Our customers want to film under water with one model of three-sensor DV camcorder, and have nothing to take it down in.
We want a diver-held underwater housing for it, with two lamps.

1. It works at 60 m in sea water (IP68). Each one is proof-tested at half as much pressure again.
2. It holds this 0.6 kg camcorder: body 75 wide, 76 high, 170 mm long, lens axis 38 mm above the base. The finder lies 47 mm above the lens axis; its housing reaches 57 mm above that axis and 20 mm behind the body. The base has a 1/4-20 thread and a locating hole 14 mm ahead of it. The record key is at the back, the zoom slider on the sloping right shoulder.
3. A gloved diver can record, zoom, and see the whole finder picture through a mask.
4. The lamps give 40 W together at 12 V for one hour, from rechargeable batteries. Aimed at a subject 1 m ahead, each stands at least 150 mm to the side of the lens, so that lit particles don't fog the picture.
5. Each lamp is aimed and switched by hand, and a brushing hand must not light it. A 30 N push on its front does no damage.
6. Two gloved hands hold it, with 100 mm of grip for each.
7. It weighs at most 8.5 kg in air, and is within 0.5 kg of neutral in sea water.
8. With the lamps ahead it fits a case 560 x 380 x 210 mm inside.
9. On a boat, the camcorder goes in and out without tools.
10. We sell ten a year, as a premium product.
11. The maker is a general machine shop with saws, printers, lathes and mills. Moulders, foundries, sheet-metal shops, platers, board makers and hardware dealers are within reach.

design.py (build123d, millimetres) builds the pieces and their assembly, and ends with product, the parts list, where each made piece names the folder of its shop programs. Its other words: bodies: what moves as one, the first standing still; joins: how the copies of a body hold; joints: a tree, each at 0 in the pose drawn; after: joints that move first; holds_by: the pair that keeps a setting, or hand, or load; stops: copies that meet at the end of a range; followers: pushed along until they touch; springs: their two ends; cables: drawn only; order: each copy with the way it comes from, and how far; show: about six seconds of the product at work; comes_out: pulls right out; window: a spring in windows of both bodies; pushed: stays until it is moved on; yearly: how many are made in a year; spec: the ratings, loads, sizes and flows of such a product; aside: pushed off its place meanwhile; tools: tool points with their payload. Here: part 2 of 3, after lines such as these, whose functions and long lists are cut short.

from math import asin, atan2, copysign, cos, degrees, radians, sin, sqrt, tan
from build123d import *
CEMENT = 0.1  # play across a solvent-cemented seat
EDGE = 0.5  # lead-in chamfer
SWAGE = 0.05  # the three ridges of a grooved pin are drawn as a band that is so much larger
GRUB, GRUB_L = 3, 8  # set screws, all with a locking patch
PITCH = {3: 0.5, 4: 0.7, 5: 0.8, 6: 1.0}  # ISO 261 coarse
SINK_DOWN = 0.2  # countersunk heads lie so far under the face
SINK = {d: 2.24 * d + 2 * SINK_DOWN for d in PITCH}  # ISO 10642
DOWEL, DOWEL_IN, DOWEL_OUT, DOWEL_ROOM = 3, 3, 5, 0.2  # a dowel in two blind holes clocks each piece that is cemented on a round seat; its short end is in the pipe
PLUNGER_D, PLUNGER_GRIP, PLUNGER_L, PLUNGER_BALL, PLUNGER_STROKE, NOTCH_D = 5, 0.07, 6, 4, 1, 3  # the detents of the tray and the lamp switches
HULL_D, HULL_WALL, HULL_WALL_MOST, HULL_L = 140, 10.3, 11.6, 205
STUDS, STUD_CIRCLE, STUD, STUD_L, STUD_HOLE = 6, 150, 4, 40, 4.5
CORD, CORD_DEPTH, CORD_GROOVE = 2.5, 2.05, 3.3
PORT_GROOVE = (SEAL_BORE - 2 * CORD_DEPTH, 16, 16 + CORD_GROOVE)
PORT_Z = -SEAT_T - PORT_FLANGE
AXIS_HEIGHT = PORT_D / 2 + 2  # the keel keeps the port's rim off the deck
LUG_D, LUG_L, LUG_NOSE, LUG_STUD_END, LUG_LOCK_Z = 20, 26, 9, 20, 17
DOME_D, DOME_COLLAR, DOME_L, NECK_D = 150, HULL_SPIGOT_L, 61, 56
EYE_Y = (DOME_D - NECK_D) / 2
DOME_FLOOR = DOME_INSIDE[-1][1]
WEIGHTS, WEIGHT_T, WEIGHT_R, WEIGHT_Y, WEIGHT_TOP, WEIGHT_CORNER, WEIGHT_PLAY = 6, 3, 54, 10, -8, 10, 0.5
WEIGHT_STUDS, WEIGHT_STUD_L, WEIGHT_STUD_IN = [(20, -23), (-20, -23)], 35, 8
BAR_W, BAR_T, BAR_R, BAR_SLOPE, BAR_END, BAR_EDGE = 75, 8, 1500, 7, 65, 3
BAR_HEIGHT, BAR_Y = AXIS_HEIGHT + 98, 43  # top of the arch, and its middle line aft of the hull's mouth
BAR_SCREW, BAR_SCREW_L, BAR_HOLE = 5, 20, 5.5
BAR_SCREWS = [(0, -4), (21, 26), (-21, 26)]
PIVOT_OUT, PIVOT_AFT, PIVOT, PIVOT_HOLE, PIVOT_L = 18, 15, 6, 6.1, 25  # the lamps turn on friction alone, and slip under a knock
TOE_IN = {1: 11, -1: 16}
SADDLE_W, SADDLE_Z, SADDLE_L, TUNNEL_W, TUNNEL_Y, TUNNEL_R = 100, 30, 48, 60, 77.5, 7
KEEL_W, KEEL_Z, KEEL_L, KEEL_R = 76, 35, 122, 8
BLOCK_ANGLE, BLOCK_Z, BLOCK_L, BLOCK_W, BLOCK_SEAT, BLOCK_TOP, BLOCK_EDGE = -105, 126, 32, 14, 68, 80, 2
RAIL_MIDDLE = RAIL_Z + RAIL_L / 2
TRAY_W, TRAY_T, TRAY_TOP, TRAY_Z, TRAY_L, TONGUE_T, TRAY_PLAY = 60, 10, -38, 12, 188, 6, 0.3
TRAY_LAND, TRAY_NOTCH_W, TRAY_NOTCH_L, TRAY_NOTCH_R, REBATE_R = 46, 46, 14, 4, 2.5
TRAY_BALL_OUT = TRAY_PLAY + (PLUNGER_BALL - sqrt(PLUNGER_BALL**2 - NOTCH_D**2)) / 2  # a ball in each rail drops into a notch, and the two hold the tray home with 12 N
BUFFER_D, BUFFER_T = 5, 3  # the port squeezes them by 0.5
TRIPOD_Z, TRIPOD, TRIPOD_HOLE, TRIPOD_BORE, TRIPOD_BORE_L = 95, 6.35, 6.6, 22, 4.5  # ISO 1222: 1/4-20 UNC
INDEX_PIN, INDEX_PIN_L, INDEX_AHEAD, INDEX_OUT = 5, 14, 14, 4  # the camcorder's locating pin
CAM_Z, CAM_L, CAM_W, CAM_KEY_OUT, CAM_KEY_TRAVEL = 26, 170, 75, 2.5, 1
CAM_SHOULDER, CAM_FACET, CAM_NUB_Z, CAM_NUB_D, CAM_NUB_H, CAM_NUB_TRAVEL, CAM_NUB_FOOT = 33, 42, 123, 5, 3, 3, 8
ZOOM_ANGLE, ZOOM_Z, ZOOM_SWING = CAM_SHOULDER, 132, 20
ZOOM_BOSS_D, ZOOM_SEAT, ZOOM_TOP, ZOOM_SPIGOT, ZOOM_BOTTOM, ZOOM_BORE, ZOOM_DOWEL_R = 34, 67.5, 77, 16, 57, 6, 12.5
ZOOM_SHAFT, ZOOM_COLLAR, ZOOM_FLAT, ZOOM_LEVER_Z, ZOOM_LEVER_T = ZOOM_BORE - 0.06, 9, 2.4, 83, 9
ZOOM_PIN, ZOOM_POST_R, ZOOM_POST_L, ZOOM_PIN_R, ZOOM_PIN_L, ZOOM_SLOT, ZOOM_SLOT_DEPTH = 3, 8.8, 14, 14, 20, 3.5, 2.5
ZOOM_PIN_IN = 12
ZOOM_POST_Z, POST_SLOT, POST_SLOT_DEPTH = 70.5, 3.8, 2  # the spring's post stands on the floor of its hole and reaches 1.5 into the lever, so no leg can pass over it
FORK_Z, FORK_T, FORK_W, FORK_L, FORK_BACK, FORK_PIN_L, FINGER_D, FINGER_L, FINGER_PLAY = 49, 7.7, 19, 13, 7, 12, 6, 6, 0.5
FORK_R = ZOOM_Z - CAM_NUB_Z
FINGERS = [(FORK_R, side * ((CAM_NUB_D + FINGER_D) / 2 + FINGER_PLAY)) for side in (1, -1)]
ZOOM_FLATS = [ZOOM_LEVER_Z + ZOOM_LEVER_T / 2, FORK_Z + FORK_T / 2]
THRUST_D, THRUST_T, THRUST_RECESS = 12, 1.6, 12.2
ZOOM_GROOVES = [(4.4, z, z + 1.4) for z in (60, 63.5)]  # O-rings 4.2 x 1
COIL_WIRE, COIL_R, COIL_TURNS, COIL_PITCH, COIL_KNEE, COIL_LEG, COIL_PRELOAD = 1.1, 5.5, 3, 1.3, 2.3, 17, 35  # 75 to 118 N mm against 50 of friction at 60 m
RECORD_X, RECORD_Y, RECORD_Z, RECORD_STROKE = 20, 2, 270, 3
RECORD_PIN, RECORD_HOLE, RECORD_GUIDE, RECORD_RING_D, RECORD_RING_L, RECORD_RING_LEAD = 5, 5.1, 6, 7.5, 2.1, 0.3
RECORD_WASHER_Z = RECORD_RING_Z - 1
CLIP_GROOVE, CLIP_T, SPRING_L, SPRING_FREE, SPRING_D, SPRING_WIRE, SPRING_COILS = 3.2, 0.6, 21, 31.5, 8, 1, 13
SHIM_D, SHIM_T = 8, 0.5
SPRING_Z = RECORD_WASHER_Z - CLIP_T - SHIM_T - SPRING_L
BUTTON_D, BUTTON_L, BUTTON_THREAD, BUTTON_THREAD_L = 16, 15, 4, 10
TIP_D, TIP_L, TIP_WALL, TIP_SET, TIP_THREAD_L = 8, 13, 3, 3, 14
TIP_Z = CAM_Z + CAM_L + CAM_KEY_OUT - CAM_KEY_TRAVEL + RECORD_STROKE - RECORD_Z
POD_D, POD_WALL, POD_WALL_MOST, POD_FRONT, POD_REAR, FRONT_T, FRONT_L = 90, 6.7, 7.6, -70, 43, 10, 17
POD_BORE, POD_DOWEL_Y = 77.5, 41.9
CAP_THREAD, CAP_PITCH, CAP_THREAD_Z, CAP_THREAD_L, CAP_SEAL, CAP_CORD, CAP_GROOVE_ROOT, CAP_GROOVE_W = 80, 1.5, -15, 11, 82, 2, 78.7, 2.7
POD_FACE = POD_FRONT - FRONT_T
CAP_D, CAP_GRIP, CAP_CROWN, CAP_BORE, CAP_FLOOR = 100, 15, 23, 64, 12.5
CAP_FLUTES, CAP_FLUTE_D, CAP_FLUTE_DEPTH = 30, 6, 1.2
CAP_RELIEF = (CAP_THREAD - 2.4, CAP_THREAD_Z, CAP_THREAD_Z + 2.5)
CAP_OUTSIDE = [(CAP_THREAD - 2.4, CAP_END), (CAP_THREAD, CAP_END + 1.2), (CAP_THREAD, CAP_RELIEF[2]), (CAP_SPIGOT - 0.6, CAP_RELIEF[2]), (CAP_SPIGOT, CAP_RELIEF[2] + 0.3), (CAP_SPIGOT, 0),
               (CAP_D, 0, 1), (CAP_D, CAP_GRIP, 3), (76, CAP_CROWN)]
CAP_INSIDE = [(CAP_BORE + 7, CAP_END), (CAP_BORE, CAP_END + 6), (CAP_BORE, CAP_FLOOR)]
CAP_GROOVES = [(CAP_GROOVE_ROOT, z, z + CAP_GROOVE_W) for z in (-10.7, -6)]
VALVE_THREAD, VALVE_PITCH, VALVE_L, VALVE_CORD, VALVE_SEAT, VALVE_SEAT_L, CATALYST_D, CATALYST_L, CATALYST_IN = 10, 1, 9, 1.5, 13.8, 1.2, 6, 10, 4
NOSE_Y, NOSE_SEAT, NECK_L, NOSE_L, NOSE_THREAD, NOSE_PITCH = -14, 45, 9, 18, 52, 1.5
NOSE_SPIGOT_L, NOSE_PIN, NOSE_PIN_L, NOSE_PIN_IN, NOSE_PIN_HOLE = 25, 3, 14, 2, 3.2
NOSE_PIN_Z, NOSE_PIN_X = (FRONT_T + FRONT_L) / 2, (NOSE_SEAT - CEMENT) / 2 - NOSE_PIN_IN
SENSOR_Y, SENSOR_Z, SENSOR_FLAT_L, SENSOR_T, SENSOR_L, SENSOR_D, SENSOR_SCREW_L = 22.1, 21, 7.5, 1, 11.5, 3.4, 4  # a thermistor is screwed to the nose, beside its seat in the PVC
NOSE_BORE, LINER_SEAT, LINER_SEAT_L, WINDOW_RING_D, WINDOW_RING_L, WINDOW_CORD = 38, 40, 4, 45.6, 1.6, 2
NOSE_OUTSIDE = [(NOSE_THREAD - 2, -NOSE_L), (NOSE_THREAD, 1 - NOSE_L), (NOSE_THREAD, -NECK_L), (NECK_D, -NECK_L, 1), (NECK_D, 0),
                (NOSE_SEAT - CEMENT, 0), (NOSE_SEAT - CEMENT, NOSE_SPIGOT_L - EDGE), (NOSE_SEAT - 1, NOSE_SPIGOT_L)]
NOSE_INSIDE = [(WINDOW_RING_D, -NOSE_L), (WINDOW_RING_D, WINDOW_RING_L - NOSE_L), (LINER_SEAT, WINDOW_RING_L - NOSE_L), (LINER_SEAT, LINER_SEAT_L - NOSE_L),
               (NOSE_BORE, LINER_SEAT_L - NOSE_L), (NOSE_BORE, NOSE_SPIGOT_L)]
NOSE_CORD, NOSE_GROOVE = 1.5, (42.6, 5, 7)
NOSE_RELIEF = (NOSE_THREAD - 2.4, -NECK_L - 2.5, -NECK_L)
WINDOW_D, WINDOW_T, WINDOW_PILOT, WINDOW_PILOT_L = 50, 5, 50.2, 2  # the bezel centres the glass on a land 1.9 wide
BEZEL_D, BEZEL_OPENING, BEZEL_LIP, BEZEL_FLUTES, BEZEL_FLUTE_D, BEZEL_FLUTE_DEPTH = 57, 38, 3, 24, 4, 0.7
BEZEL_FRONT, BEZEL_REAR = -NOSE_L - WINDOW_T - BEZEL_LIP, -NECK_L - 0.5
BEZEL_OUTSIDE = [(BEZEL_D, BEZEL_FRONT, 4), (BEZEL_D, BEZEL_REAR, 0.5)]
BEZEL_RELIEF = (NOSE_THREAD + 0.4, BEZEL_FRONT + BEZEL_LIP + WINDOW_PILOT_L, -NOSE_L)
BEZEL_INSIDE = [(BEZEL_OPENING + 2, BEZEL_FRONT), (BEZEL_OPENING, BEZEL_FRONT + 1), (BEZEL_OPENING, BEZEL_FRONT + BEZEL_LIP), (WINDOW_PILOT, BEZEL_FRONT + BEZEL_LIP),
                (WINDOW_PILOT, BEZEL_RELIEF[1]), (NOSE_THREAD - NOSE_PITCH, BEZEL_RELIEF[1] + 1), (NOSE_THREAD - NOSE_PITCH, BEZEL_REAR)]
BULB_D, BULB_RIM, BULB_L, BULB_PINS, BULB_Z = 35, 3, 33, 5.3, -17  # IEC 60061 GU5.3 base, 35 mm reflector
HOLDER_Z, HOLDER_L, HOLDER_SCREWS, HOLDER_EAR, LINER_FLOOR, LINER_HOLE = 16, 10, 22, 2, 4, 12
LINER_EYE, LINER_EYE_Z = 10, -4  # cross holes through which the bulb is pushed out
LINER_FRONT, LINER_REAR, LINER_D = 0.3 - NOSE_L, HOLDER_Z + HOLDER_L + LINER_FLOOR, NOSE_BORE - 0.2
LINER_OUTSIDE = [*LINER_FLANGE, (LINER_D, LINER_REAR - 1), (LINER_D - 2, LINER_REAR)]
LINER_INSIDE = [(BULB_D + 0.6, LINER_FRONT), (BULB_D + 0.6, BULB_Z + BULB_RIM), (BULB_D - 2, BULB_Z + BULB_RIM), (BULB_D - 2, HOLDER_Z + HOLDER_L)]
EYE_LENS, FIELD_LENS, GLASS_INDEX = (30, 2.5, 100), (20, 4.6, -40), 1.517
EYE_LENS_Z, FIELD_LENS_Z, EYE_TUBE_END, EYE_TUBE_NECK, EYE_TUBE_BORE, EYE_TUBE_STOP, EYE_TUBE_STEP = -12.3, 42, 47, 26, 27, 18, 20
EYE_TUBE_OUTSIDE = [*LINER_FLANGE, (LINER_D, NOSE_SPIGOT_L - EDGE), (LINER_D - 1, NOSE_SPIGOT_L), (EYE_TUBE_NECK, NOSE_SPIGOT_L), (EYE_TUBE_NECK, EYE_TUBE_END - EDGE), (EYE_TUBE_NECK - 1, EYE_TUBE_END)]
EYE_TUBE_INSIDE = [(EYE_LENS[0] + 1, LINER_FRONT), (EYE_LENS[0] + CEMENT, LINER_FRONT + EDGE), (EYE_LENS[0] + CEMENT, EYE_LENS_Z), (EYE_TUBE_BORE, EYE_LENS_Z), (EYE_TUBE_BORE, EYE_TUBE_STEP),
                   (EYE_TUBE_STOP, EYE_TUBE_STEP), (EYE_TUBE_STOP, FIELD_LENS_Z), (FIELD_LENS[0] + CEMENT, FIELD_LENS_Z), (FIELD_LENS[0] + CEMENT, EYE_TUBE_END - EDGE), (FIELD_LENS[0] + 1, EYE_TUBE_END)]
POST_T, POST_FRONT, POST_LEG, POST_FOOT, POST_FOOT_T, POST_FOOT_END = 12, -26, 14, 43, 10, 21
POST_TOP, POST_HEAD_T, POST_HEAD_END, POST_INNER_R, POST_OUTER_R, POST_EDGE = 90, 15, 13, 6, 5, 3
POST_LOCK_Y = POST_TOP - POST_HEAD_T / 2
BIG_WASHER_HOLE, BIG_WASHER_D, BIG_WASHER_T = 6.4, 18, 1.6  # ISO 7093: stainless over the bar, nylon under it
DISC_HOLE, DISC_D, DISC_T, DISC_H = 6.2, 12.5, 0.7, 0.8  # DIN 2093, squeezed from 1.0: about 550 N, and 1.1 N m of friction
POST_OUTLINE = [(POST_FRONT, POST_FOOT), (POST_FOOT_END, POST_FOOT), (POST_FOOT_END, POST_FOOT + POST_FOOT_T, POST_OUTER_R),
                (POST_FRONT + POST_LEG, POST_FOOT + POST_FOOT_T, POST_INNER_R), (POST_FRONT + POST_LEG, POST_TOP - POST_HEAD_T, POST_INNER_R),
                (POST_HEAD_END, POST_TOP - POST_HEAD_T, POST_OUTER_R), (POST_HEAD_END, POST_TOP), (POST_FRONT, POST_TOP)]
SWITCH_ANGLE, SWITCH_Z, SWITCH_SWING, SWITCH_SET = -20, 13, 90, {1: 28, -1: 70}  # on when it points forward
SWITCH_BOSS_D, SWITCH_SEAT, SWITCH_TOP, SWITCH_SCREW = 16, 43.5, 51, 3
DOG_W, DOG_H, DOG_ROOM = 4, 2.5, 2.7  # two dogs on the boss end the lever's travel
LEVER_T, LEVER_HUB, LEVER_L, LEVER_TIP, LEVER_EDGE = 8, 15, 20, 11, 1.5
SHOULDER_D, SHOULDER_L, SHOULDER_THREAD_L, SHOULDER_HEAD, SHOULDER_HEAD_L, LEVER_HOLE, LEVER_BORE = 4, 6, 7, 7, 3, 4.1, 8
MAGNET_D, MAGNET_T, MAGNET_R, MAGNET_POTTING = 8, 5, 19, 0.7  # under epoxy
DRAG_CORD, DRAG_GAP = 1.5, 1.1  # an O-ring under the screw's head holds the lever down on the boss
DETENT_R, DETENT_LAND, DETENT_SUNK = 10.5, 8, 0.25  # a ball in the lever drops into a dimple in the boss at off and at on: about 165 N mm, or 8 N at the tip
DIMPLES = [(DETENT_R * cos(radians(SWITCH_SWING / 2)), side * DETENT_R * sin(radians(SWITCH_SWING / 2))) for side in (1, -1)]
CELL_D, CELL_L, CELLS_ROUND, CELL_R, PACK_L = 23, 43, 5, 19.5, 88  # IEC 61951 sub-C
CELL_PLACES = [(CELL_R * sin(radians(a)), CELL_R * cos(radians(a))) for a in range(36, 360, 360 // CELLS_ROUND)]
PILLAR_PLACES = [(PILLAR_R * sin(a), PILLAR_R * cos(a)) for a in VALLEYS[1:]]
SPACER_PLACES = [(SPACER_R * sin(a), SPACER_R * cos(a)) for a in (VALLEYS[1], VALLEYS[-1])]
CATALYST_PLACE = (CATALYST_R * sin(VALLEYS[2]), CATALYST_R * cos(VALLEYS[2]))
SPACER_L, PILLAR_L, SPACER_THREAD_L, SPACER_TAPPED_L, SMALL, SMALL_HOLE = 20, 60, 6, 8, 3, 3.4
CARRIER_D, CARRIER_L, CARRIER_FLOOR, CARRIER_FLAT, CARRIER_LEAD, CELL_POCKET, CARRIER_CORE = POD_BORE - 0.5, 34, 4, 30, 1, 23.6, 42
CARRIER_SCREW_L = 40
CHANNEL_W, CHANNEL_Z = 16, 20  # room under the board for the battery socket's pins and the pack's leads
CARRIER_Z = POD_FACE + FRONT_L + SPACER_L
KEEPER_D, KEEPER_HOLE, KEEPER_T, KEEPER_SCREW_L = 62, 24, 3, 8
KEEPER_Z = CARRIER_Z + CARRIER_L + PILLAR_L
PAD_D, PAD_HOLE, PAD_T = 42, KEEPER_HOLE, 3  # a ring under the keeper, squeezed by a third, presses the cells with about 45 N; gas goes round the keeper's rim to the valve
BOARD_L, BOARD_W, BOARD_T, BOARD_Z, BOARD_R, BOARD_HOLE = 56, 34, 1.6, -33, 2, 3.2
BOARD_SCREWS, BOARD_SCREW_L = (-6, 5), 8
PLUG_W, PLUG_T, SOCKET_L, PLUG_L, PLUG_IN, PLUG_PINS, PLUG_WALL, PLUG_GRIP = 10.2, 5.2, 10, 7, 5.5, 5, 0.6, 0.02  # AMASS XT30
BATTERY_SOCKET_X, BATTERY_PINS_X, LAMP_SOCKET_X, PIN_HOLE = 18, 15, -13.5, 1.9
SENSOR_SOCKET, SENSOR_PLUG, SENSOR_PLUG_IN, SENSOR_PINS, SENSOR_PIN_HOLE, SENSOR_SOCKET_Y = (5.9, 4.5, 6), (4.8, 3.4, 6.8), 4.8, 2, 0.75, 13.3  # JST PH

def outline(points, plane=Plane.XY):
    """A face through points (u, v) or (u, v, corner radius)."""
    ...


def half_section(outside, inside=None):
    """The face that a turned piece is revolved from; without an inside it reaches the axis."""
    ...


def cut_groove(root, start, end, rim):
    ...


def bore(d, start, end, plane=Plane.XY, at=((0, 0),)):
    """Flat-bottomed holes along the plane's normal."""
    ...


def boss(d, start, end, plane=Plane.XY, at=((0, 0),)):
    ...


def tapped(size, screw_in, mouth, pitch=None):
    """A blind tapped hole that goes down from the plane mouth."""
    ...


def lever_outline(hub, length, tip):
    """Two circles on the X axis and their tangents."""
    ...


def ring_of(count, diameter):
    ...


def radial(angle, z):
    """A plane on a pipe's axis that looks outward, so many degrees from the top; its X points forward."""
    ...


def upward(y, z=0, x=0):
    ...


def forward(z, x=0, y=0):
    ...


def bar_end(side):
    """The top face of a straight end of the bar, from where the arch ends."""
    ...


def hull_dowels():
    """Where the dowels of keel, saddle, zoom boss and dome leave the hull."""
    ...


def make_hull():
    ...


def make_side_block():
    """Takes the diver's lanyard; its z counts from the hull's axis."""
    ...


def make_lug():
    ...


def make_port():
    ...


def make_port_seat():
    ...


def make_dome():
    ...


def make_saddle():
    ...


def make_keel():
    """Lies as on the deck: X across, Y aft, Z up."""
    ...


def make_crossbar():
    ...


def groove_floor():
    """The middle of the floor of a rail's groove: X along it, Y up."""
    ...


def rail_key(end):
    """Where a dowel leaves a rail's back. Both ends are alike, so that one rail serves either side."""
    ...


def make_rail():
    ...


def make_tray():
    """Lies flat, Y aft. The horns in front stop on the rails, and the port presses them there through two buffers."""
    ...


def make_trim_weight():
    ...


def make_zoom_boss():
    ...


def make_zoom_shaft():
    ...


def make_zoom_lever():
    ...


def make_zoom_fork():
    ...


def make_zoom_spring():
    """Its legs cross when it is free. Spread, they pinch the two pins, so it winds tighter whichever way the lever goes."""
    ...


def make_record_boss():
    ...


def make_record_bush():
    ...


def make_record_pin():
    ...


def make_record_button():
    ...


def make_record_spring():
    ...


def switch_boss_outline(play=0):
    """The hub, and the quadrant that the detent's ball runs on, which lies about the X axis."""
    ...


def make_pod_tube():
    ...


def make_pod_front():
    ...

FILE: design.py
def make_pod_cap():
    with BuildPart() as cap:
        revolve(half_section(CAP_OUTSIDE), Axis.Z)
        revolve(half_section(CAP_INSIDE), Axis.Z, mode=Mode.SUBTRACT)
        for groove in [CAP_RELIEF, *CAP_GROOVES]:
            cut_groove(*groove, CAP_D)
        with Locations((0, 0, CAP_CROWN)):
            CounterBoreHole(VALVE_THREAD / 2, VALVE_SEAT / 2, VALVE_SEAT_L, CAP_CROWN)
        bore(CAP_FLUTE_D, 0, CAP_CROWN, at=ring_of(CAP_FLUTES, CAP_D + CAP_FLUTE_D - 2 * CAP_FLUTE_DEPTH))
    return cap.part


def make_nose():
    with BuildPart() as nose:
        revolve(half_section(NOSE_OUTSIDE, NOSE_INSIDE), Axis.Z)
        cut_groove(*NOSE_RELIEF, NECK_D)
        cut_groove(*NOSE_GROOVE, NECK_D)
        for side in (1, -1):
            bore(NOSE_PIN_HOLE, NOSE_PIN_X, NECK_D, radial(side * 90, NOSE_PIN_Z))
        with Locations((0, SENSOR_Y, NOSE_SPIGOT_L)):
            Box(NOSE_SEAT, NOSE_SEAT, SENSOR_FLAT_L, align=(Align.CENTER, Align.MIN, Align.MAX), mode=Mode.SUBTRACT)
        bore(SMALL, 0, NECK_D, upward(0, SENSOR_Z))
    return nose.part


def make_eyepiece_nose():
    with BuildPart() as nose:
        revolve(half_section(NOSE_OUTSIDE, NOSE_INSIDE), Axis.Z)
        cut_groove(*NOSE_RELIEF, NECK_D)
    return nose.part


def make_bezel():
    with BuildPart() as bezel:
        revolve(half_section(BEZEL_OUTSIDE, BEZEL_INSIDE), Axis.Z)
        bore(NOSE_THREAD, -NOSE_L, BEZEL_REAR)
        bore(*BEZEL_RELIEF)
        bore(BEZEL_FLUTE_D, BEZEL_FRONT, BEZEL_REAR, at=ring_of(BEZEL_FLUTES, BEZEL_D + BEZEL_FLUTE_D - 2 * BEZEL_FLUTE_DEPTH))
    return bezel.part


def make_liner():
    with BuildPart() as liner:
        revolve(half_section(LINER_OUTSIDE), Axis.Z)
        revolve(half_section(LINER_INSIDE), Axis.Z, mode=Mode.SUBTRACT)
        with Locations((0, 0, LINER_REAR)):
            CounterSinkHole(LINER_HOLE / 2, LINER_HOLE / 2 + EDGE, LINER_FLOOR, 90)
        bore(LINER_EYE, -LINER_D, LINER_D, Plane.YZ, at=[(0, LINER_EYE_Z)])
        bore(SMALL, 0, LINER_REAR, at=[(0, HOLDER_SCREWS / 2), (0, -HOLDER_SCREWS / 2)])
    return liner.part


def make_eye_tube():
    with BuildPart() as tube:
        revolve(half_section(EYE_TUBE_OUTSIDE, EYE_TUBE_INSIDE), Axis.Z)
    return tube.part


def make_post():
    """Lies flat: X aft, Y up."""
    with BuildPart() as post:
        extrude(outline(POST_OUTLINE), amount=POST_T / 2, both=True)
        sides = post.edges().group_by(Axis.Z)
        fillet([e for e in sides[0] + sides[-1] if POST_FOOT + 1 < e.center().Y < POST_TOP - 1], POST_EDGE)
        bore(PIVOT, -POST_TOP, POST_HEAD_T + 1 - POST_TOP, Plane.XZ)
        bore(GRUB, 0, POST_HEAD_END, Plane.YZ, at=[(POST_LOCK_Y, 0)])
    return post.part


def make_switch_boss():
    with BuildPart() as body:
        extrude(Pos(0, 0, SWITCH_SEAT) * switch_boss_outline(), dir=(0, 0, 1), amount=SWITCH_TOP + DOG_H - SWITCH_SEAT)
        chamfer(body.edges().group_by(Axis.Z)[0], EDGE)
        bore(SWITCH_SCREW, SWITCH_SEAT, SWITCH_TOP)
        bore(DOG_W + 1, SWITCH_TOP, SWITCH_TOP + DOG_H)
        with Locations(*[(side * (DOG_W + SWITCH_BOSS_D) / 2, 0, SWITCH_TOP) for side in (1, -1)]):
            Box(SWITCH_BOSS_D, 2 * SWITCH_BOSS_D, DOG_H, align=(Align.CENTER, Align.CENTER, Align.MIN), mode=Mode.SUBTRACT)
        with Locations(*[(x, y, SWITCH_TOP) for x, y in DIMPLES]):
            Cone(0, NOTCH_D / 2, NOTCH_D / 2, align=(Align.CENTER, Align.CENTER, Align.MAX), mode=Mode.SUBTRACT)
    return body.part


def make_switch_lever():
    with BuildPart() as lever:
        extrude(lever_outline(LEVER_HUB, LEVER_L, LEVER_TIP), dir=(0, 0, 1), amount=LEVER_T)
        fillet(lever.edges().group_by(Axis.Z)[-1], LEVER_EDGE)
        bore(LEVER_HOLE, 0, LEVER_T)
        bore(LEVER_BORE, SHOULDER_L - DRAG_GAP, LEVER_T)
        bore(MAGNET_D + CEMENT, 0, MAGNET_T + MAGNET_POTTING, at=[(MAGNET_R, 0)])
        bore(PLUNGER_D, 0, DETENT_SUNK + PLUNGER_L, at=[(DETENT_R, 0)])
        apex, flank = DOG_W / 2 / cos(radians(SWITCH_SWING / 2)), LEVER_HUB * tan(radians(SWITCH_SWING / 2))
        half = [(apex + flank, -LEVER_HUB), (apex, 0), (apex + flank, LEVER_HUB)]
        extrude(outline(half + [(-x, -y) for x, y in half]), dir=(0, 0, 1), amount=DOG_ROOM, mode=Mode.SUBTRACT)
    return lever.part


def make_carrier():
    with BuildPart() as carrier:
        boss(CARRIER_D, 0, CARRIER_L)
        chamfer(carrier.edges().filter_by(GeomType.CIRCLE), CARRIER_LEAD)
        split(bisect_by=upward(CARRIER_FLAT), keep=Keep.BOTTOM)
        bore(CELL_POCKET, CARRIER_FLOOR, CARRIER_L, at=CELL_PLACES)
        bore(CARRIER_CORE, CARRIER_FLOOR, CARRIER_L)
        with Locations((0, 0, CHANNEL_Z)):
            Box(CHANNEL_W, CARRIER_D, CARRIER_L, align=(Align.CENTER, Align.MIN, Align.MIN), mode=Mode.SUBTRACT)
        bore(SMALL_HOLE, 0, CARRIER_L, at=SPACER_PLACES)
        for x, y in PILLAR_PLACES:
            tapped(SMALL, SPACER_THREAD_L, Plane((x, y, CARRIER_L)))
        bore(CATALYST_D + CEMENT, CARRIER_L - CATALYST_IN, CARRIER_L, at=[CATALYST_PLACE])
        for x in BOARD_SCREWS:
            tapped(SMALL, BOARD_SCREW_L - BOARD_T, upward(CARRIER_FLAT, BOARD_Z + x - CARRIER_Z))
    return carrier.part


def make_keeper():
    with BuildPart() as keeper:
        boss(KEEPER_D, 0, KEEPER_T)
        chamfer(keeper.edges().group_by(Axis.Z)[-1], EDGE)
        bore(KEEPER_HOLE, 0, KEEPER_T)
        with Locations(*[(x, y, KEEPER_T) for x, y in PILLAR_PLACES]):
            CounterSinkHole(SMALL_HOLE / 2, SINK[SMALL] / 2, KEEPER_T, 90)
    return keeper.part


def make_battery_pad():
    with BuildPart() as pad:
        boss(PAD_D, 0, PAD_T)
        bore(PAD_HOLE, 0, PAD_T)
    return pad.part


def make_switch_board():
    """X aft, Y to the right."""
    with BuildPart() as board:
        with BuildSketch():
            RectangleRounded(BOARD_L, BOARD_W, BOARD_R)
        extrude(amount=BOARD_T)
        bore(BOARD_HOLE, 0, BOARD_T, at=[(x, 0) for x in BOARD_SCREWS])
        bore(PIN_HOLE, 0, BOARD_T, at=[(x, side * PLUG_PINS / 2) for x in (BATTERY_PINS_X, LAMP_SOCKET_X) for side in (1, -1)])
        bore(SENSOR_PIN_HOLE, 0, BOARD_T, at=[(LAMP_SOCKET_X, SENSOR_SOCKET_Y + side * SENSOR_PINS / 2) for side in (1, -1)])
    return board.part


# Bought units

def make_camcorder():
    """Its lens lies on the hull's axis; z is the hull's."""
    rear = CAM_Z + CAM_L
    with BuildPart() as camcorder:
        with BuildSketch(Plane.XY.offset(CAM_Z + 34)):
            with Locations((4, 0)):
                RectangleRounded(CAM_W - 6, -2 * TRAY_TOP, 12)
        extrude(amount=CAM_L - 34)
        fillet(camcorder.faces().sort_by(Axis.Z)[0].edges(), 6)
        shoulder = radial(CAM_SHOULDER, CAM_NUB_Z).offset(CAM_FACET)
        split(bisect_by=shoulder, keep=Keep.BOTTOM)
        for width, top, depth in ((CAM_NUB_D, 0, CAM_NUB_H), (CAM_NUB_FOOT, -CAM_NUB_H, 1.6)):  # the slider's track
            with BuildSketch(shoulder.offset(top)):
                SlotCenterToCenter(2 * CAM_NUB_TRAVEL, width + 0.2, rotation=90)
            extrude(amount=-depth, mode=Mode.SUBTRACT)
        revolve(half_section([(58, CAM_Z, 1), (58, CAM_Z + 12), (52, CAM_Z + 14), (52, CAM_Z + 36)]), Axis.Z)
        revolve(half_section([(52, CAM_Z), (40, CAM_Z + 8)]), Axis.Z, mode=Mode.SUBTRACT)
        revolve(half_section([(16, CAM_Z + 5, 20), (38, CAM_Z + 8.5)]), Axis.Z)  # front lens
        with BuildSketch(Plane.YZ.offset(-30)):  # folded screen
            with Locations((0, rear - 60)):
                RectangleRounded(50, 80, 6)
        extrude(amount=-6)
        with BuildSketch(Plane.XY.offset(rear - 70)):  # viewfinder
            with Locations((0, EYE_Y - 2.5)):
                RectangleRounded(24, 25, 7)
        extrude(amount=90)
        bore(14, rear + 17, rear + 20, at=[(0, EYE_Y)])
        with BuildSketch(Plane.XY.offset(rear)):  # battery
            with Locations((-9, -6)):
                RectangleRounded(34, 50, 4)
        extrude(amount=14)
        bore(9.4, rear - 3, rear, at=[(RECORD_X, RECORD_Y)])
        bore(TRIPOD, TRAY_TOP, TRAY_TOP + 6.5, upward(0, TRIPOD_Z))
        bore(INDEX_PIN + 0.2, TRAY_TOP, TRAY_TOP + 5, upward(0, TRIPOD_Z - INDEX_AHEAD))
    return camcorder.part


def make_camcorder_key():
    with BuildPart() as key:
        revolve(half_section([(9, -1.5), (9, CAM_KEY_OUT, 0.5)]), Axis.Z)
    return key.part


def make_camcorder_slider():
    with BuildPart() as slider:
        revolve(half_section([(CAM_NUB_FOOT, -CAM_NUB_H - 1.5), (CAM_NUB_FOOT, -CAM_NUB_H), (CAM_NUB_D, -CAM_NUB_H), (CAM_NUB_D, CAM_NUB_H, 0.3)]), Axis.Z)
    return slider.part


def make_lens(d, rim, focus):
    """Flat at z = 0; convex, or concave if the focal length is negative."""
    radius = (GLASS_INDEX - 1) * focus
    middle = rim + radius - copysign(sqrt(radius**2 - d**2 / 4), radius)
    with BuildPart() as lens:
        with BuildSketch(Plane.XZ):
            with BuildLine():
                Polyline((0, middle), (0, 0), (d / 2, 0), (d / 2, rim))
                TangentArc((0, middle), (d / 2, rim), tangent=(1, 0))
            make_face()
        revolve(axis=Axis.Z)
    return lens.part


def make_window():
    with BuildPart() as window:
        boss(WINDOW_D, 0, WINDOW_T)
        chamfer(window.edges().filter_by(GeomType.CIRCLE), 0.3)
    return window.part


def make_bulb():
    with BuildPart() as bulb:
        revolve(half_section([(BULB_D, 0), (BULB_D, BULB_RIM), (32, BULB_RIM), (27, 14, 20), (13, 23), (13, BULB_L)]), Axis.Z)
        revolve(half_section([(30, 0), (25, 13, 19), (11, 21)]), Axis.Z, mode=Mode.SUBTRACT)
        revolve(half_section([(8, 6, 3.5), (8, 21)]), Axis.Z)
        boss(1.5, BULB_L, BULB_L + 6, at=[(BULB_PINS / 2, 0), (-BULB_PINS / 2, 0)])
    return bulb.part


def make_lamp_holder():
    with BuildPart() as holder:
        boss(15, 0, HOLDER_L)
        with BuildSketch(Plane.XY.offset(HOLDER_L)):
            SlotCenterToCenter(HOLDER_SCREWS, 8, rotation=90)
        extrude(amount=-HOLDER_EAR)
        bore(SMALL_HOLE, 0, HOLDER_L, at=[(0, HOLDER_SCREWS / 2), (0, -HOLDER_SCREWS / 2)])
        bore(1.5, 0, 7, at=[(BULB_PINS / 2, 0), (-BULB_PINS / 2, 0)])
    return holder.part


def make_battery_pack():
    with BuildPart() as pack:
        boss(2 * CELL_R + 2, 0, PACK_L)
        for z in (0, PACK_L - CELL_L):
            boss(CELL_D, z, z + CELL_L, at=CELL_PLACES)
        boss(CELL_D - 2, 0, PACK_L, at=CELL_PLACES)
        bore(5.6, PACK_L - 9, PACK_L)  # charging socket for a 5.5 x 2.1 plug
        boss(2, PACK_L - 9, PACK_L - 1.5)
    return pack.part


def plug_outline(less=0):
    w, t = PLUG_W / 2 - less, PLUG_T / 2 - less
    return outline([(-w, -t), (w, -t, t - 0.3), (w, t, t - 0.3), (-w, t)])


def make_socket():
    with BuildPart() as socket:
        extrude(plug_outline(), dir=(0, 0, 1), amount=SOCKET_L)
        extrude(Pos(0, 0, SOCKET_L) * plug_outline(PLUG_WALL), dir=(0, 0, -1), amount=PLUG_IN, mode=Mode.SUBTRACT)
    return socket.part


def make_plug():
    with BuildPart() as plug:
        extrude(plug_outline(), dir=(0, 0, 1), amount=PLUG_L)
        extrude(plug_outline(PLUG_WALL - PLUG_GRIP), dir=(0, 0, -1), amount=PLUG_IN)
    return plug.part


def make_sensor():
    with BuildPart() as sensor:
        boss(6.4, 0, SENSOR_T)
        Box(SENSOR_L / 2, 2, SENSOR_T, align=(Align.MIN, Align.CENTER, Align.MIN))
        boss(SENSOR_D, 4.5, SENSOR_L, Plane.YZ, at=[(0, SENSOR_D / 2)])
        bore(3.2, 0, SENSOR_T)
    return sensor.part


def make_sensor_socket():
    with BuildPart() as socket:
        Box(*SENSOR_SOCKET, align=(Align.CENTER, Align.CENTER, Align.MIN))
        with Locations((0, 0, SENSOR_SOCKET[2] - SENSOR_PLUG_IN)):
            Box(SENSOR_PLUG[0] - 2 * PLUG_GRIP, SENSOR_PLUG[1] - 2 * PLUG_GRIP, SENSOR_PLUG_IN, align=(Align.CENTER, Align.CENTER, Align.MIN), mode=Mode.SUBTRACT)
    return socket.part


def make_sensor_plug():
    with BuildPart() as plug:
        Box(*SENSOR_PLUG, align=(Align.CENTER, Align.CENTER, Align.MIN))
    return plug.part


def make_valve():
    """Shut, with its poppet and spring left out."""
    with BuildPart() as valve:
        revolve(half_section([*shank(VALVE_THREAD, VALVE_L), (17, 0), (17, 2, 0.5)]), Axis.Z)
        with BuildSketch(Plane.XY.offset(2)):
            RegularPolygon(7, 6, major_radius=False)
        extrude(amount=5)
        bore(4, -VALVE_L, -2)
        bore(1.5, 5, 7, at=ring_of(4, 7))
    return valve.part


def make_catalyst():
    with BuildPart() as catalyst:
        boss(CATALYST_D, 0, CATALYST_L)
        chamfer(catalyst.edges().filter_by(GeomType.CIRCLE), EDGE)
    return catalyst.part


def make_plunger():
    """Its mouth lies at z = 0."""
    with BuildPart() as plunger:
        revolve(half_section([(PLUNGER_D - 1, -PLUNGER_L), (PLUNGER_D + PLUNGER_GRIP, EDGE - PLUNGER_L), (PLUNGER_D + PLUNGER_GRIP, 0)]), Axis.Z)
        bore(PLUNGER_BALL + 0.05, -PLUNGER_BALL - 0.2, 0)
    return plunger.part


def make_plunger_ball():
    """Its tip lies at z = 0."""
    with BuildPart() as ball:
        with Locations((0, 0, -PLUNGER_BALL / 2)):
            Sphere(PLUNGER_BALL / 2)
    return ball.part


def make_rubber_tip():
    with BuildPart() as tip:
        revolve(half_section([(TIP_D, 0, 1), (TIP_D, TIP_L)]), Axis.Z)
        bore(BUTTON_THREAD, TIP_WALL, TIP_L)
    return tip.part


# Standard parts

def socket_recess(across, top, depth):
    with BuildSketch(Plane.XY.offset(top)) as recess:
        RegularPolygon(across / 2, 6, major_radius=False)
    extrude(recess.sketch, amount=-depth, mode=Mode.SUBTRACT)


def shank(d, length, top=0):
    return [(0.77 * d, -length), (d, 0.12 * d - length), (d, top)]


def make_button_screw(d, length):
    head, high, key = {3: (5.7, 1.65, 2), 6: (10.5, 3.3, 4)}[d]
    with BuildPart() as screw:
        revolve(half_section([*shank(d, length), (head, 0), (head, 0.15 * high), (0.85 * head, 0.7 * high, high), (0.5 * head, high)]), Axis.Z)
        socket_recess(key, high, 0.6 * high)
    return screw.part


def make_cap_screw(d, length):
    head, key = {3: (5.5, 2.5)}[d]
    with BuildPart() as screw:
        revolve(half_section([*shank(d, length), (head, 0), (head, d, 0.1 * d)]), Axis.Z)
        socket_recess(key, d, 0.55 * d)
    return screw.part


def make_countersunk_screw(d, length):
    with BuildPart() as screw:
        revolve(half_section([*shank(d, length, -0.62 * d), (2.24 * d, 0)]), Axis.Z)
        socket_recess({3: 2, 4: 2.5, 5: 3}[d], 0, 0.4 * d)
    return screw.part

def make_set_screw(d, length):
    with BuildPart() as screw:
        revolve(half_section(shank(d, length)), Axis.Z)
        socket_recess(d / 2, 0, 2)
    return screw.part


def make_stud(d, length):
    with BuildPart() as stud:
        revolve(half_section(shank(d, length)), Axis.Z)
    return stud.part


def make_shoulder_screw():
    with BuildPart() as screw:
        revolve(half_section([*shank(SWITCH_SCREW, SHOULDER_THREAD_L), (SHOULDER_D, 0), (SHOULDER_D, SHOULDER_L), (SHOULDER_HEAD, SHOULDER_L),
                              (SHOULDER_HEAD, SHOULDER_L + SHOULDER_HEAD_L, 0.5)]), Axis.Z)
        socket_recess(2, SHOULDER_L + SHOULDER_HEAD_L, 2)
    return screw.part


def make_tripod_screw():
    """Its finger ring, which turns on a pin through the head, is drawn folded."""
    with BuildPart() as screw:
        revolve(half_section([*shank(TRIPOD, 10), (12, 0), (12, 3, 0.5)]), Axis.Z)
        boss(1.2, -7.5, 7.5, Plane.YZ, at=[(0, 2.2)])
        with BuildSketch(Plane.XY.offset(1.4)):
            RectangleRounded(16.4, 22.4, 7)
            RectangleRounded(12.4, 18.4, 5, mode=Mode.SUBTRACT)
            with Locations((0, 1)):
                Rectangle(20, 12, align=(Align.CENTER, Align.MIN), mode=Mode.SUBTRACT)
        extrude(amount=1.6)
    return screw.part


def make_spacer(length):
    with BuildPart() as spacer:
        with BuildSketch():
            RegularPolygon(2.75, 6, major_radius=False)
        extrude(amount=length)
        revolve(half_section(shank(SMALL, SPACER_THREAD_L)), Axis.Z)
        bore(SMALL, length - SPACER_TAPPED_L, length)
    return spacer.part


def make_wing_nut():
    with BuildPart() as nut:
        revolve(half_section([(8, 0), (6.4, 5.2)]), Axis.Z)
        wing = outline([(2.5, 1.8), (3.6, 1.8), (10.9, 8.4, 2), (7.6, 11.2, 2), (2.5, 5.2)], Plane.XZ)
        extrude(wing, amount=0.8, both=True)
        mirror(about=Plane.YZ)
        bore(STUD, 0, 11)
    return nut.part


def make_nut(d, across, high, collar=0):
    """With a collar, it is a nylon-insert nut."""
    with BuildPart() as nut:
        with BuildSketch():
            RegularPolygon(across / 2, 6, major_radius=False)
        extrude(amount=high)
        revolve(half_section([(across, 0), (1.2 * across, 0.06 * across), (1.2 * across, high - 0.06 * across), (across, high)]), Axis.Z, mode=Mode.INTERSECT)
        if collar:
            revolve(half_section([(0.94 * across, high), (0.8 * across, high + collar)]), Axis.Z)
        bore(d, 0, high + collar)
    return nut.part


def make_disc_spring():
    with BuildPart() as spring:
        revolve(half_section([(DISC_D, 0), (DISC_D, DISC_T)], [(DISC_HOLE, DISC_H - DISC_T), (DISC_HOLE, DISC_H)]), Axis.Z)
    return spring.part


def make_buffer():
    with BuildPart() as buffer:
        revolve(half_section([(BUFFER_D - 0.8, -BUFFER_T), (BUFFER_D, 0)]), Axis.Z)
    return buffer.part


def make_washer(hole, d, thick):
    with BuildPart() as washer:
        boss(d, 0, thick)
        bore(hole, 0, thick)
    return washer.part


def make_grooved_pin(d, length, grooved):
    lead = d / 10
    with BuildPart() as pin:
        revolve(half_section([(d - 2 * lead, 0), (d + SWAGE, lead), (d + SWAGE, grooved - lead), (d, grooved), (d, length - lead), (d - 2 * lead, length)]), Axis.Z)
    return pin.part


def make_dowel():
    lead, length = DOWEL / 10, DOWEL_IN + DOWEL_OUT
    with BuildPart() as dowel:
        revolve(half_section([(DOWEL - 2 * lead, 0), (DOWEL, lead), (DOWEL, length - lead), (DOWEL - 2 * lead, length)]), Axis.Z)
    return dowel.part


def make_magnet():
    with BuildPart() as magnet:
        boss(MAGNET_D, 0, MAGNET_T)
        chamfer(magnet.edges().filter_by(GeomType.CIRCLE), 0.2)
    return magnet.part


def make_o_ring(hole, cord):
    with BuildPart() as ring:
        Torus((hole + cord) / 2, cord / 2)
    return ring.part


def make_e_clip():
    with BuildPart() as clip:
        boss(7, 0, CLIP_T)
        bore(CLIP_GROOVE, 0, CLIP_T)
        extrude(outline([(0, -1.35), (1, -1.35), (4, -1.9), (4, 1.9), (1, 1.35), (0, 1.35)]), dir=(0, 0, 1), amount=CLIP_T, mode=Mode.SUBTRACT)
    return clip.part


# Where things lie. Side 1 is at +x, the diver's left.
SIDES = {1: "left", -1: "right"}
AFT = Plane((0, 0, 0), x_dir=(-1, 0, 0), z_dir=(0, 1, 0)).location
HULL = Pos(0, 0, AXIS_HEIGHT) * AFT
DOME = HULL * Pos(0, 0, HULL_L + DOME_FLOOR)
BAR = Pos(0, BAR_Y, BAR_HEIGHT)
TRAY = Pos(0, TRAY_Z, AXIS_HEIGHT + TRAY_TOP - TRAY_T)
ZOOM = HULL * radial(ZOOM_ANGLE, ZOOM_Z).location
ZOOM_AFT = ZOOM * Rot(0, 0, 180)
RECORD = HULL * Pos(RECORD_X, RECORD_Y, RECORD_Z)
EYE = HULL * Pos(0, EYE_Y, HULL_L + DOME_L) * Rot(0, 180, 0)
LUGS = [HULL * Rot(0, 0, k * 360 / STUDS) * Pos(STUD_CIRCLE / 2, 0, 0) for k in range(STUDS)]
SWIVEL = {s: BAR * bar_end(s).location * Pos(s * PIVOT_OUT, PIVOT_AFT, 0) * Rot(0, 0, -s * TOE_IN[s]) for s in SIDES}
PODS = [SWIVEL[s] * Pos(0, 0, -BAR_T - BIG_WASHER_T - POST_TOP) * AFT for s in SIDES]
NOSES = [pod * Pos(0, NOSE_Y, POD_FACE) for pod in PODS]
SWITCHES = [pod * radial(SWITCH_ANGLE, SWITCH_Z).location for pod in PODS]
LEVERS = [switch * Pos(0, 0, SWITCH_TOP) * Rot(0, 0, SWITCH_SET[s]) for switch, s in zip(SWITCHES, SIDES)]
BOARDS = [pod * upward(CARRIER_FLAT, BOARD_Z).location for pod in PODS]
BATTERY_SOCKETS = [board * Plane((BATTERY_SOCKET_X, 0, BOARD_T + PLUG_T / 2), x_dir=(0, 1, 0), z_dir=(1, 0, 0)).location for board in BOARDS]
LAMP_SOCKETS = [board * Plane((LAMP_SOCKET_X, 0, 0), x_dir=(0, 1, 0), z_dir=(0, 0, -1)).location for board in BOARDS]
SENSOR_SOCKETS = [board * Plane((LAMP_SOCKET_X, SENSOR_SOCKET_Y, 0), x_dir=(0, 1, 0), z_dir=(0, 0, -1)).location for board in BOARDS]
SENSORS = [nose * Plane((0, SENSOR_Y, SENSOR_Z), x_dir=(1, 0, 0), z_dir=(0, 1, 0)).location for nose in NOSES]
FLIP = Rot(180, 0, 0)
RAILS = [HULL * Pos(0, 0, RAIL_MIDDLE) * Rot(0, turn, 0) for turn in (0, 180)]
TRAY_DETENTS = [rail * groove_floor().location for rail in RAILS]
SWITCH_DETENTS = [lever * Pos(DETENT_R, 0, DETENT_SUNK) * FLIP for lever in LEVERS]
DOWELS = [*[HULL * mouth.location for mouth in hull_dowels()], *[rail * rail_key(end).location * FLIP for rail, end in zip(RAILS, (1, -1))],
          *[pod * forward(POD_FRONT, y=POD_DOWEL_Y).location for pod in PODS]]

if __name__ == "__main__":
    def z(height):
        return Pos(0, 0, height)

    def middle(groove):
        return z((groove[1] + groove[2]) / 2)

    lug, nose, bezel, window, rail = make_lug(), make_nose(), make_bezel(), make_window(), make_rail()
    stud, wing_nut, nut_washer = make_stud(STUD, STUD_L), make_wing_nut(), make_washer(4.3, 9, 0.8)
    grub, bar_screw, weight = make_set_screw(GRUB, GRUB_L), make_countersunk_screw(BAR_SCREW, BAR_SCREW_L), make_trim_weight()
    tube, front, cap, post, liner, carrier = make_pod_tube(), make_pod_front(), make_pod_cap(), make_post(), make_liner(), make_carrier()
    switch_boss, lever, board, pack, socket, plug = make_switch_boss(), make_switch_lever(), make_switch_board(), make_battery_pack(), make_socket(), make_plug()
    carrier_screw, spacer, big_washer = make_cap_screw(SMALL, CARRIER_SCREW_L), make_spacer(SPACER_L), make_washer(BIG_WASHER_HOLE, BIG_WASHER_D, BIG_WASHER_T)
    pillar, keeper, keeper_screw = make_spacer(PILLAR_L), make_keeper(), make_countersunk_screw(SMALL, KEEPER_SCREW_L)
    dowel, plunger, plunger_ball = make_dowel(), make_plunger(), make_plunger_ball()
    nut_seat = z(PORT_Z - 0.8) * FLIP
    assembly = Compound(children=[
        HULL * make_hull(),  # Hull-1
        *[at * z(-DOWEL_IN) * dowel for at in DOWELS],  # Dowel
        HULL * radial(BLOCK_ANGLE, BLOCK_Z).location * make_side_block(),  # Side block-1
        *[at * lug for at in LUGS],  # Lug
        *[at * z(LUG_STUD_END - STUD_L) * FLIP * stud for at in LUGS],  # Stud
        *[at * Pos(LUG_D / 2, 0, LUG_LOCK_Z) * Rot(0, 90, 0) * grub for at in LUGS],  # Stud lock
        HULL * make_port_seat(),  # Port seat-1
        HULL * z(PORT_Z) * make_port(),  # Port-1
        HULL * z(PORT_Z) * middle(PORT_GROOVE) * make_o_ring(PORT_GROOVE[0], CORD),  # Port ring-1
        *[at * z(PORT_Z) * FLIP * nut_washer for at in LUGS],  # Port washer
        *[at * nut_seat * Rot(0, 0, 90) * wing_nut for at in LUGS],  # Wing nut
        HULL * z(HULL_L) * make_dome(),  # Dome-1
        *[DOME * Pos(x, y, WEIGHT_STUD_IN - WEIGHT_STUD_L) * FLIP * make_stud(STUD, WEIGHT_STUD_L) for x, y in WEIGHT_STUDS],  # Weight stud
        *[DOME * z(-k * WEIGHT_T) * weight for k in range(1, WEIGHTS + 1)],  # Trim weight
        *[DOME * Pos(x, y, -WEIGHTS * WEIGHT_T) * FLIP * make_nut(STUD, 7, 3.2, 1.8) for x, y in WEIGHT_STUDS],  # Weight nut
        HULL * z(SADDLE_Z) * make_saddle(),  # Saddle-1
        Pos(0, KEEL_Z + KEEL_L / 2, 0) * make_keel(),  # Keel-1
        BAR * make_crossbar(),  # Crossbar-1
        *[BAR * Pos(x, y, -SINK_DOWN) * bar_screw for x, y in BAR_SCREWS],  # Bar screw
        *[at * rail for at in RAILS],  # Rail
        *[at * plunger for at in TRAY_DETENTS],  # Tray plunger
        *[at * z(TRAY_BALL_OUT) * plunger_ball for at in TRAY_DETENTS],  # Tray ball
        TRAY * make_tray(),  # Tray-1
        TRAY * Pos(0, TRIPOD_Z - INDEX_AHEAD - TRAY_Z, TRAY_T + INDEX_OUT - INDEX_PIN_L) * make_grooved_pin(INDEX_PIN, INDEX_PIN_L, INDEX_PIN_L - INDEX_OUT),  # Index pin-1
        *[TRAY * Pos(s * (TRAY_W + TRAY_NOTCH_W) / 4, 0, TRAY_T / 2) * Rot(-90, 0, 0) * make_buffer() for s in SIDES],  # Buffer
        TRAY * Pos(0, TRIPOD_Z - TRAY_Z, TRIPOD_BORE_L) * FLIP * make_tripod_screw(),  # Tripod screw-1
        HULL * make_camcorder(),  # Camcorder-1
        HULL * Pos(RECORD_X, RECORD_Y, CAM_Z + CAM_L) * make_camcorder_key(),  # Camcorder key-1
        ZOOM * Pos(FORK_R, 0, CAM_FACET) * make_camcorder_slider(),  # Camcorder slider-1
        ZOOM_AFT * make_zoom_boss(),  # Zoom boss-1
        ZOOM * make_zoom_shaft(),  # Zoom shaft-1
        *[ZOOM * middle(groove) * make_o_ring(4.2, 1) for groove in ZOOM_GROOVES],  # Zoom ring
        ZOOM * z(ZOOM_TOP - THRUST_T) * make_washer(6.4, THRUST_D, THRUST_T),  # Thrust washer-1
        ZOOM_AFT * Pos(ZOOM_POST_R, 0, ZOOM_POST_Z) * make_grooved_pin(ZOOM_PIN, ZOOM_POST_L, ZOOM_TOP - ZOOM_POST_Z),  # Spring post-1
        ZOOM_AFT * z(ZOOM_TOP + COIL_PITCH) * make_zoom_spring(),  # Zoom spring-1
        ZOOM_AFT * z(ZOOM_LEVER_Z) * make_zoom_lever(),  # Zoom lever-1
        ZOOM_AFT * Pos(ZOOM_PIN_R, 0, ZOOM_LEVER_Z + ZOOM_PIN_IN) * FLIP * make_grooved_pin(ZOOM_PIN, ZOOM_PIN_L, ZOOM_PIN_IN),  # Zoom pin-1
        ZOOM * z(FORK_Z) * make_zoom_fork(),  # Zoom fork-1
        *[ZOOM * Pos(x, y, FORK_Z - FINGER_L + FORK_PIN_L) * FLIP * make_grooved_pin(ZOOM_PIN, FORK_PIN_L, FORK_PIN_L - FINGER_L) for x, y in FINGERS],  # Fork pin
        *[ZOOM * Pos(x, y, FORK_Z - FINGER_L) * make_washer(ZOOM_PIN - 0.2, FINGER_D, FINGER_L) for x, y in FINGERS],  # Fork sleeve
        *[ZOOM * Pos(ZOOM_FLAT + GRUB_L, 0, height) * Rot(0, 90, 0) * grub for height in ZOOM_FLATS],  # Set screw
        RECORD * make_record_boss(),  # Record boss-1
        RECORD * z(-RECORD_GUIDE - RECORD_RING_L / 2) * make_o_ring(RECORD_PIN, 1.5),  # Record ring-1
        RECORD * z(RECORD_WASHER_Z) * make_washer(5.3, 10, 1),  # Record washer-1
        RECORD * make_record_pin(),  # Record pin-1
        RECORD * z(RECORD_WASHER_Z - CLIP_T) * make_e_clip(),  # Record clip-1
        RECORD * z(SPRING_Z + SPRING_L) * make_washer(RECORD_HOLE, SHIM_D, SHIM_T),  # Spring seat-1
        RECORD * z(SPRING_Z) * make_record_spring(),  # Record spring-1
        RECORD * make_record_bush(),  # Record bush-1
        RECORD * z(RECORD_STROKE) * make_record_button(),  # Record button-1
        RECORD * z(TIP_Z + TIP_L) * make_nut(BUTTON_THREAD, 7, 2),  # Tip nut-1
        RECORD * z(TIP_Z) * make_rubber_tip(),  # Rubber tip-1
        *[at * nose for at in NOSES],  # Nose
        *[at * middle(NOSE_GROOVE) * make_o_ring(42, NOSE_CORD) for at in NOSES],  # Nose ring
        EYE * make_eyepiece_nose(),  # Eyepiece nose-1
        *[at * z(WINDOW_RING_L / 2 - NOSE_L) * make_o_ring(LINER_SEAT, WINDOW_CORD) for at in [*NOSES, EYE]],  # Window ring
        *[at * z(-NOSE_L - WINDOW_T) * window for at in [*NOSES, EYE]],  # Window
        *[at * bezel for at in NOSES],  # Bezel
        EYE * bezel,  # Eyepiece bezel-1
        EYE * make_eye_tube(),  # Eye tube-1
        EYE * z(EYE_LENS_Z) * FLIP * make_lens(*EYE_LENS),  # Eye lens-1
        EYE * z(FIELD_LENS_Z + FIELD_LENS[1]) * FLIP * make_lens(*FIELD_LENS),  # Field lens-1
        *[at * radial(side * 90, NOSE_PIN_Z).location * z(NOSE_PIN_X + NOSE_PIN_L) * FLIP * make_grooved_pin(NOSE_PIN, NOSE_PIN_L, NOSE_PIN_L / 2) for at in NOSES for side in SIDES],  # Nose pin
        *[at * make_sensor() for at in SENSORS],  # Thermistor
        *[at * z(SENSOR_T) * make_button_screw(SMALL, SENSOR_SCREW_L) for at in SENSORS],  # Nose screw
        *[at * tube for at in PODS],  # Pod tube
        *[at * z(POD_FACE) * front for at in PODS],  # Pod front
        *[at * z(POD_REAR) * cap for at in PODS],  # Pod cap
        *[at * z(POD_REAR) * middle(groove) * make_o_ring(78, CAP_CORD) for at in PODS for groove in CAP_GROOVES],  # Cap ring
        *[at * z(POD_REAR + CAP_CROWN) * make_valve() for at in PODS],  # Relief valve
        *[at * z(POD_REAR + CAP_CROWN - VALVE_SEAT_L / 2) * make_o_ring(VALVE_THREAD, VALVE_CORD) for at in PODS],  # Valve ring
        *[at * liner for at in NOSES],  # Liner
        *[at * z(HOLDER_Z) * make_lamp_holder() for at in NOSES],  # Lamp holder
        *[at * Pos(0, s * HOLDER_SCREWS / 2, HOLDER_Z + HOLDER_L - HOLDER_EAR) * FLIP * make_button_screw(SMALL, HOLDER_EAR + LINER_FLOOR) for at in NOSES for s in SIDES],  # Holder screw
        *[at * z(BULB_Z) * make_bulb() for at in NOSES],  # Bulb
        *[at * Pos(x, y, CARRIER_Z - SPACER_L) * spacer for at in PODS for x, y in SPACER_PLACES],  # Spacer
        *[at * z(CARRIER_Z) * carrier for at in PODS],  # Carrier
        *[at * Pos(x, y, CARRIER_Z + CARRIER_L) * carrier_screw for at in PODS for x, y in SPACER_PLACES],  # Carrier screw
        *[at * Pos(*CATALYST_PLACE, CARRIER_Z + CARRIER_L - CATALYST_IN) * make_catalyst() for at in PODS],  # Catalyst
        *[at * z(CARRIER_Z + CARRIER_FLOOR) * pack for at in PODS],  # Battery pack
        *[at * Pos(x, y, KEEPER_Z - PILLAR_L) * pillar for at in PODS for x, y in PILLAR_PLACES],  # Pillar
        *[at * z(KEEPER_Z) * keeper for at in PODS],  # Keeper
        *[at * z(KEEPER_Z - PAD_T) * make_battery_pad() for at in PODS],  # Battery pad
        *[at * Pos(x, y, KEEPER_Z + KEEPER_T - SINK_DOWN) * keeper_screw for at in PODS for x, y in PILLAR_PLACES],  # Keeper screw
        *[at * board for at in BOARDS],  # Switch board
        *[at * Pos(x, 0, BOARD_T) * make_button_screw(SMALL, BOARD_SCREW_L) for at in BOARDS for x in BOARD_SCREWS],  # Board screw
        *[at * socket for at in BATTERY_SOCKETS],  # Battery socket
        *[at * z(SOCKET_L) * plug for at in BATTERY_SOCKETS],  # Battery plug
        *[at * socket for at in LAMP_SOCKETS],  # Lamp socket
        *[at * z(SOCKET_L) * plug for at in LAMP_SOCKETS],  # Lamp plug
        *[at * make_sensor_socket() for at in SENSOR_SOCKETS],  # Sensor socket
        *[at * z(SENSOR_SOCKET[2] - SENSOR_PLUG_IN) * make_sensor_plug() for at in SENSOR_SOCKETS],  # Sensor plug
        *[at * switch_boss for at in [s * Rot(0, 0, SWITCH_SWING / 2) for s in SWITCHES]],  # Switch boss
        *[at * lever for at in LEVERS],  # Switch lever
        *[at * Pos(MAGNET_R, 0, MAGNET_POTTING) * make_magnet() for at in LEVERS],  # Magnet
        *[at * plunger for at in SWITCH_DETENTS],  # Switch plunger
        *[at * z(DETENT_SUNK) * plunger_ball for at in SWITCH_DETENTS],  # Switch ball
        *[at * z(SWITCH_TOP + SHOULDER_L - DRAG_GAP / 2) * make_o_ring(SHOULDER_D, DRAG_CORD) for at in SWITCHES],  # Drag ring
        *[at * z(SWITCH_TOP) * make_shoulder_screw() for at in SWITCHES],  # Shoulder screw
        *[at * Rot(0, -90, 0) * post for at in PODS],  # Post
        *[at * z(-BAR_T - BIG_WASHER_T) * big_washer for at in SWIVEL.values()],  # Friction washer
        *[at * big_washer for at in SWIVEL.values()],  # Swivel washer
        *[at * z(BIG_WASHER_T) * make_disc_spring() for at in SWIVEL.values()],  # Swivel spring
        *[at * z(BIG_WASHER_T + DISC_H) * make_button_screw(PIVOT, PIVOT_L) for at in SWIVEL.values()],  # Swivel screw
        *[at * Pos(0, POST_LOCK_Y, PIVOT / 2 + GRUB_L) * grub for at in PODS],  # Swivel lock
    ])


def point(place, *local):
    return list((place * Pos(*local)).position)


def way(place, *local):
    return list((place * Pos(*local)).position - place.position)


def copies(name, *numbers):
    return [f"{name}-{n}" for n in numbers]


def made(folder, finish, material="PVC", **more):
    return {"folder": folder, "material": material, "finish": finish, **more}


def stainless(name, **more):
    return {"bought": name, "material": "stainless steel 316", "finish": "stainless steel", **more}


def thread(male, d, pitch, start, end):
    return {"male": male, "d": d, "pitch": pitch, "from": [0, 0, start], "to": [0, 0, end]}


def hexagon_spacer(length, material, finish, grams):
    return {"bought": f"hexagon spacer M3 x {length}, male and female", "material": material, "finish": finish, "grams": grams,
            "threads": [thread(True, SMALL, PITCH[SMALL], 0, -SPACER_THREAD_L), thread(False, SMALL, PITCH[SMALL], length, length - SPACER_TAPPED_L)]}


BLUE, YELLOW, GREY = "#3f62d6 paint", "#ecd91c paint", "#6b655e plastic"
CAMCORDER = "three-sensor DV camcorder with its own battery"
TRAY_PLUNGER, SWITCH_PLUNGER = (f"press-in ball plunger 5 x 6, stainless, stroke 1, {force}" for force in ("3 to 6.5 N", "7 to 12 N"))
SIX, OUT, BACK, UP, DOWN = range(1, STUDS + 1), [0, -1, 0], [0, 1, 0], [0, 0, 1], [0, 0, -1]
PORT_OFF = {f"wing nut {n}": 4320 for n in SIX}
ONE_A_LAMP = ["Nose", "Nose ring", "Window ring", "Window", "Bezel", "Pod tube", "Pod front", "Pod cap", "Relief valve", "Valve ring", "Battery pad", "Liner", "Lamp holder", "Bulb", "Carrier",
              "Catalyst", "Battery pack", "Keeper", "Switch board", "Battery socket", "Battery plug", "Lamp socket", "Lamp plug", "Thermistor", "Nose screw", "Sensor socket", "Sensor plug",
              "Switch boss", "Drag ring", "Shoulder screw", "Post", "Friction washer", "Swivel washer", "Swivel spring", "Swivel screw", "Swivel lock"]
TWO_A_LAMP = ["Nose pin", "Cap ring", "Holder screw", "Spacer", "Carrier screw", "Board screw"]
FOUR_A_LAMP = ["Pillar", "Keeper screw"]
KEEL_DOWEL, SADDLE_DOWEL, ZOOM_DOWEL, DOME_DOWEL, *RAIL_DOWELS = copies("Dowel", *range(1, 7))
POD_DOWELS = copies("Dowel", 7, 8)
LAMPS = [(k + 1, side, name) for k, (side, name) in enumerate(SIDES.items())]


def put(names, direction=None, travel=30):
    names = [names] if isinstance(names, str) else names
    return {"put": names, "from": direction, "travel": travel} if direction else {"put": names}


def group(name, *steps):
    return {"group": name, "steps": list(steps)}
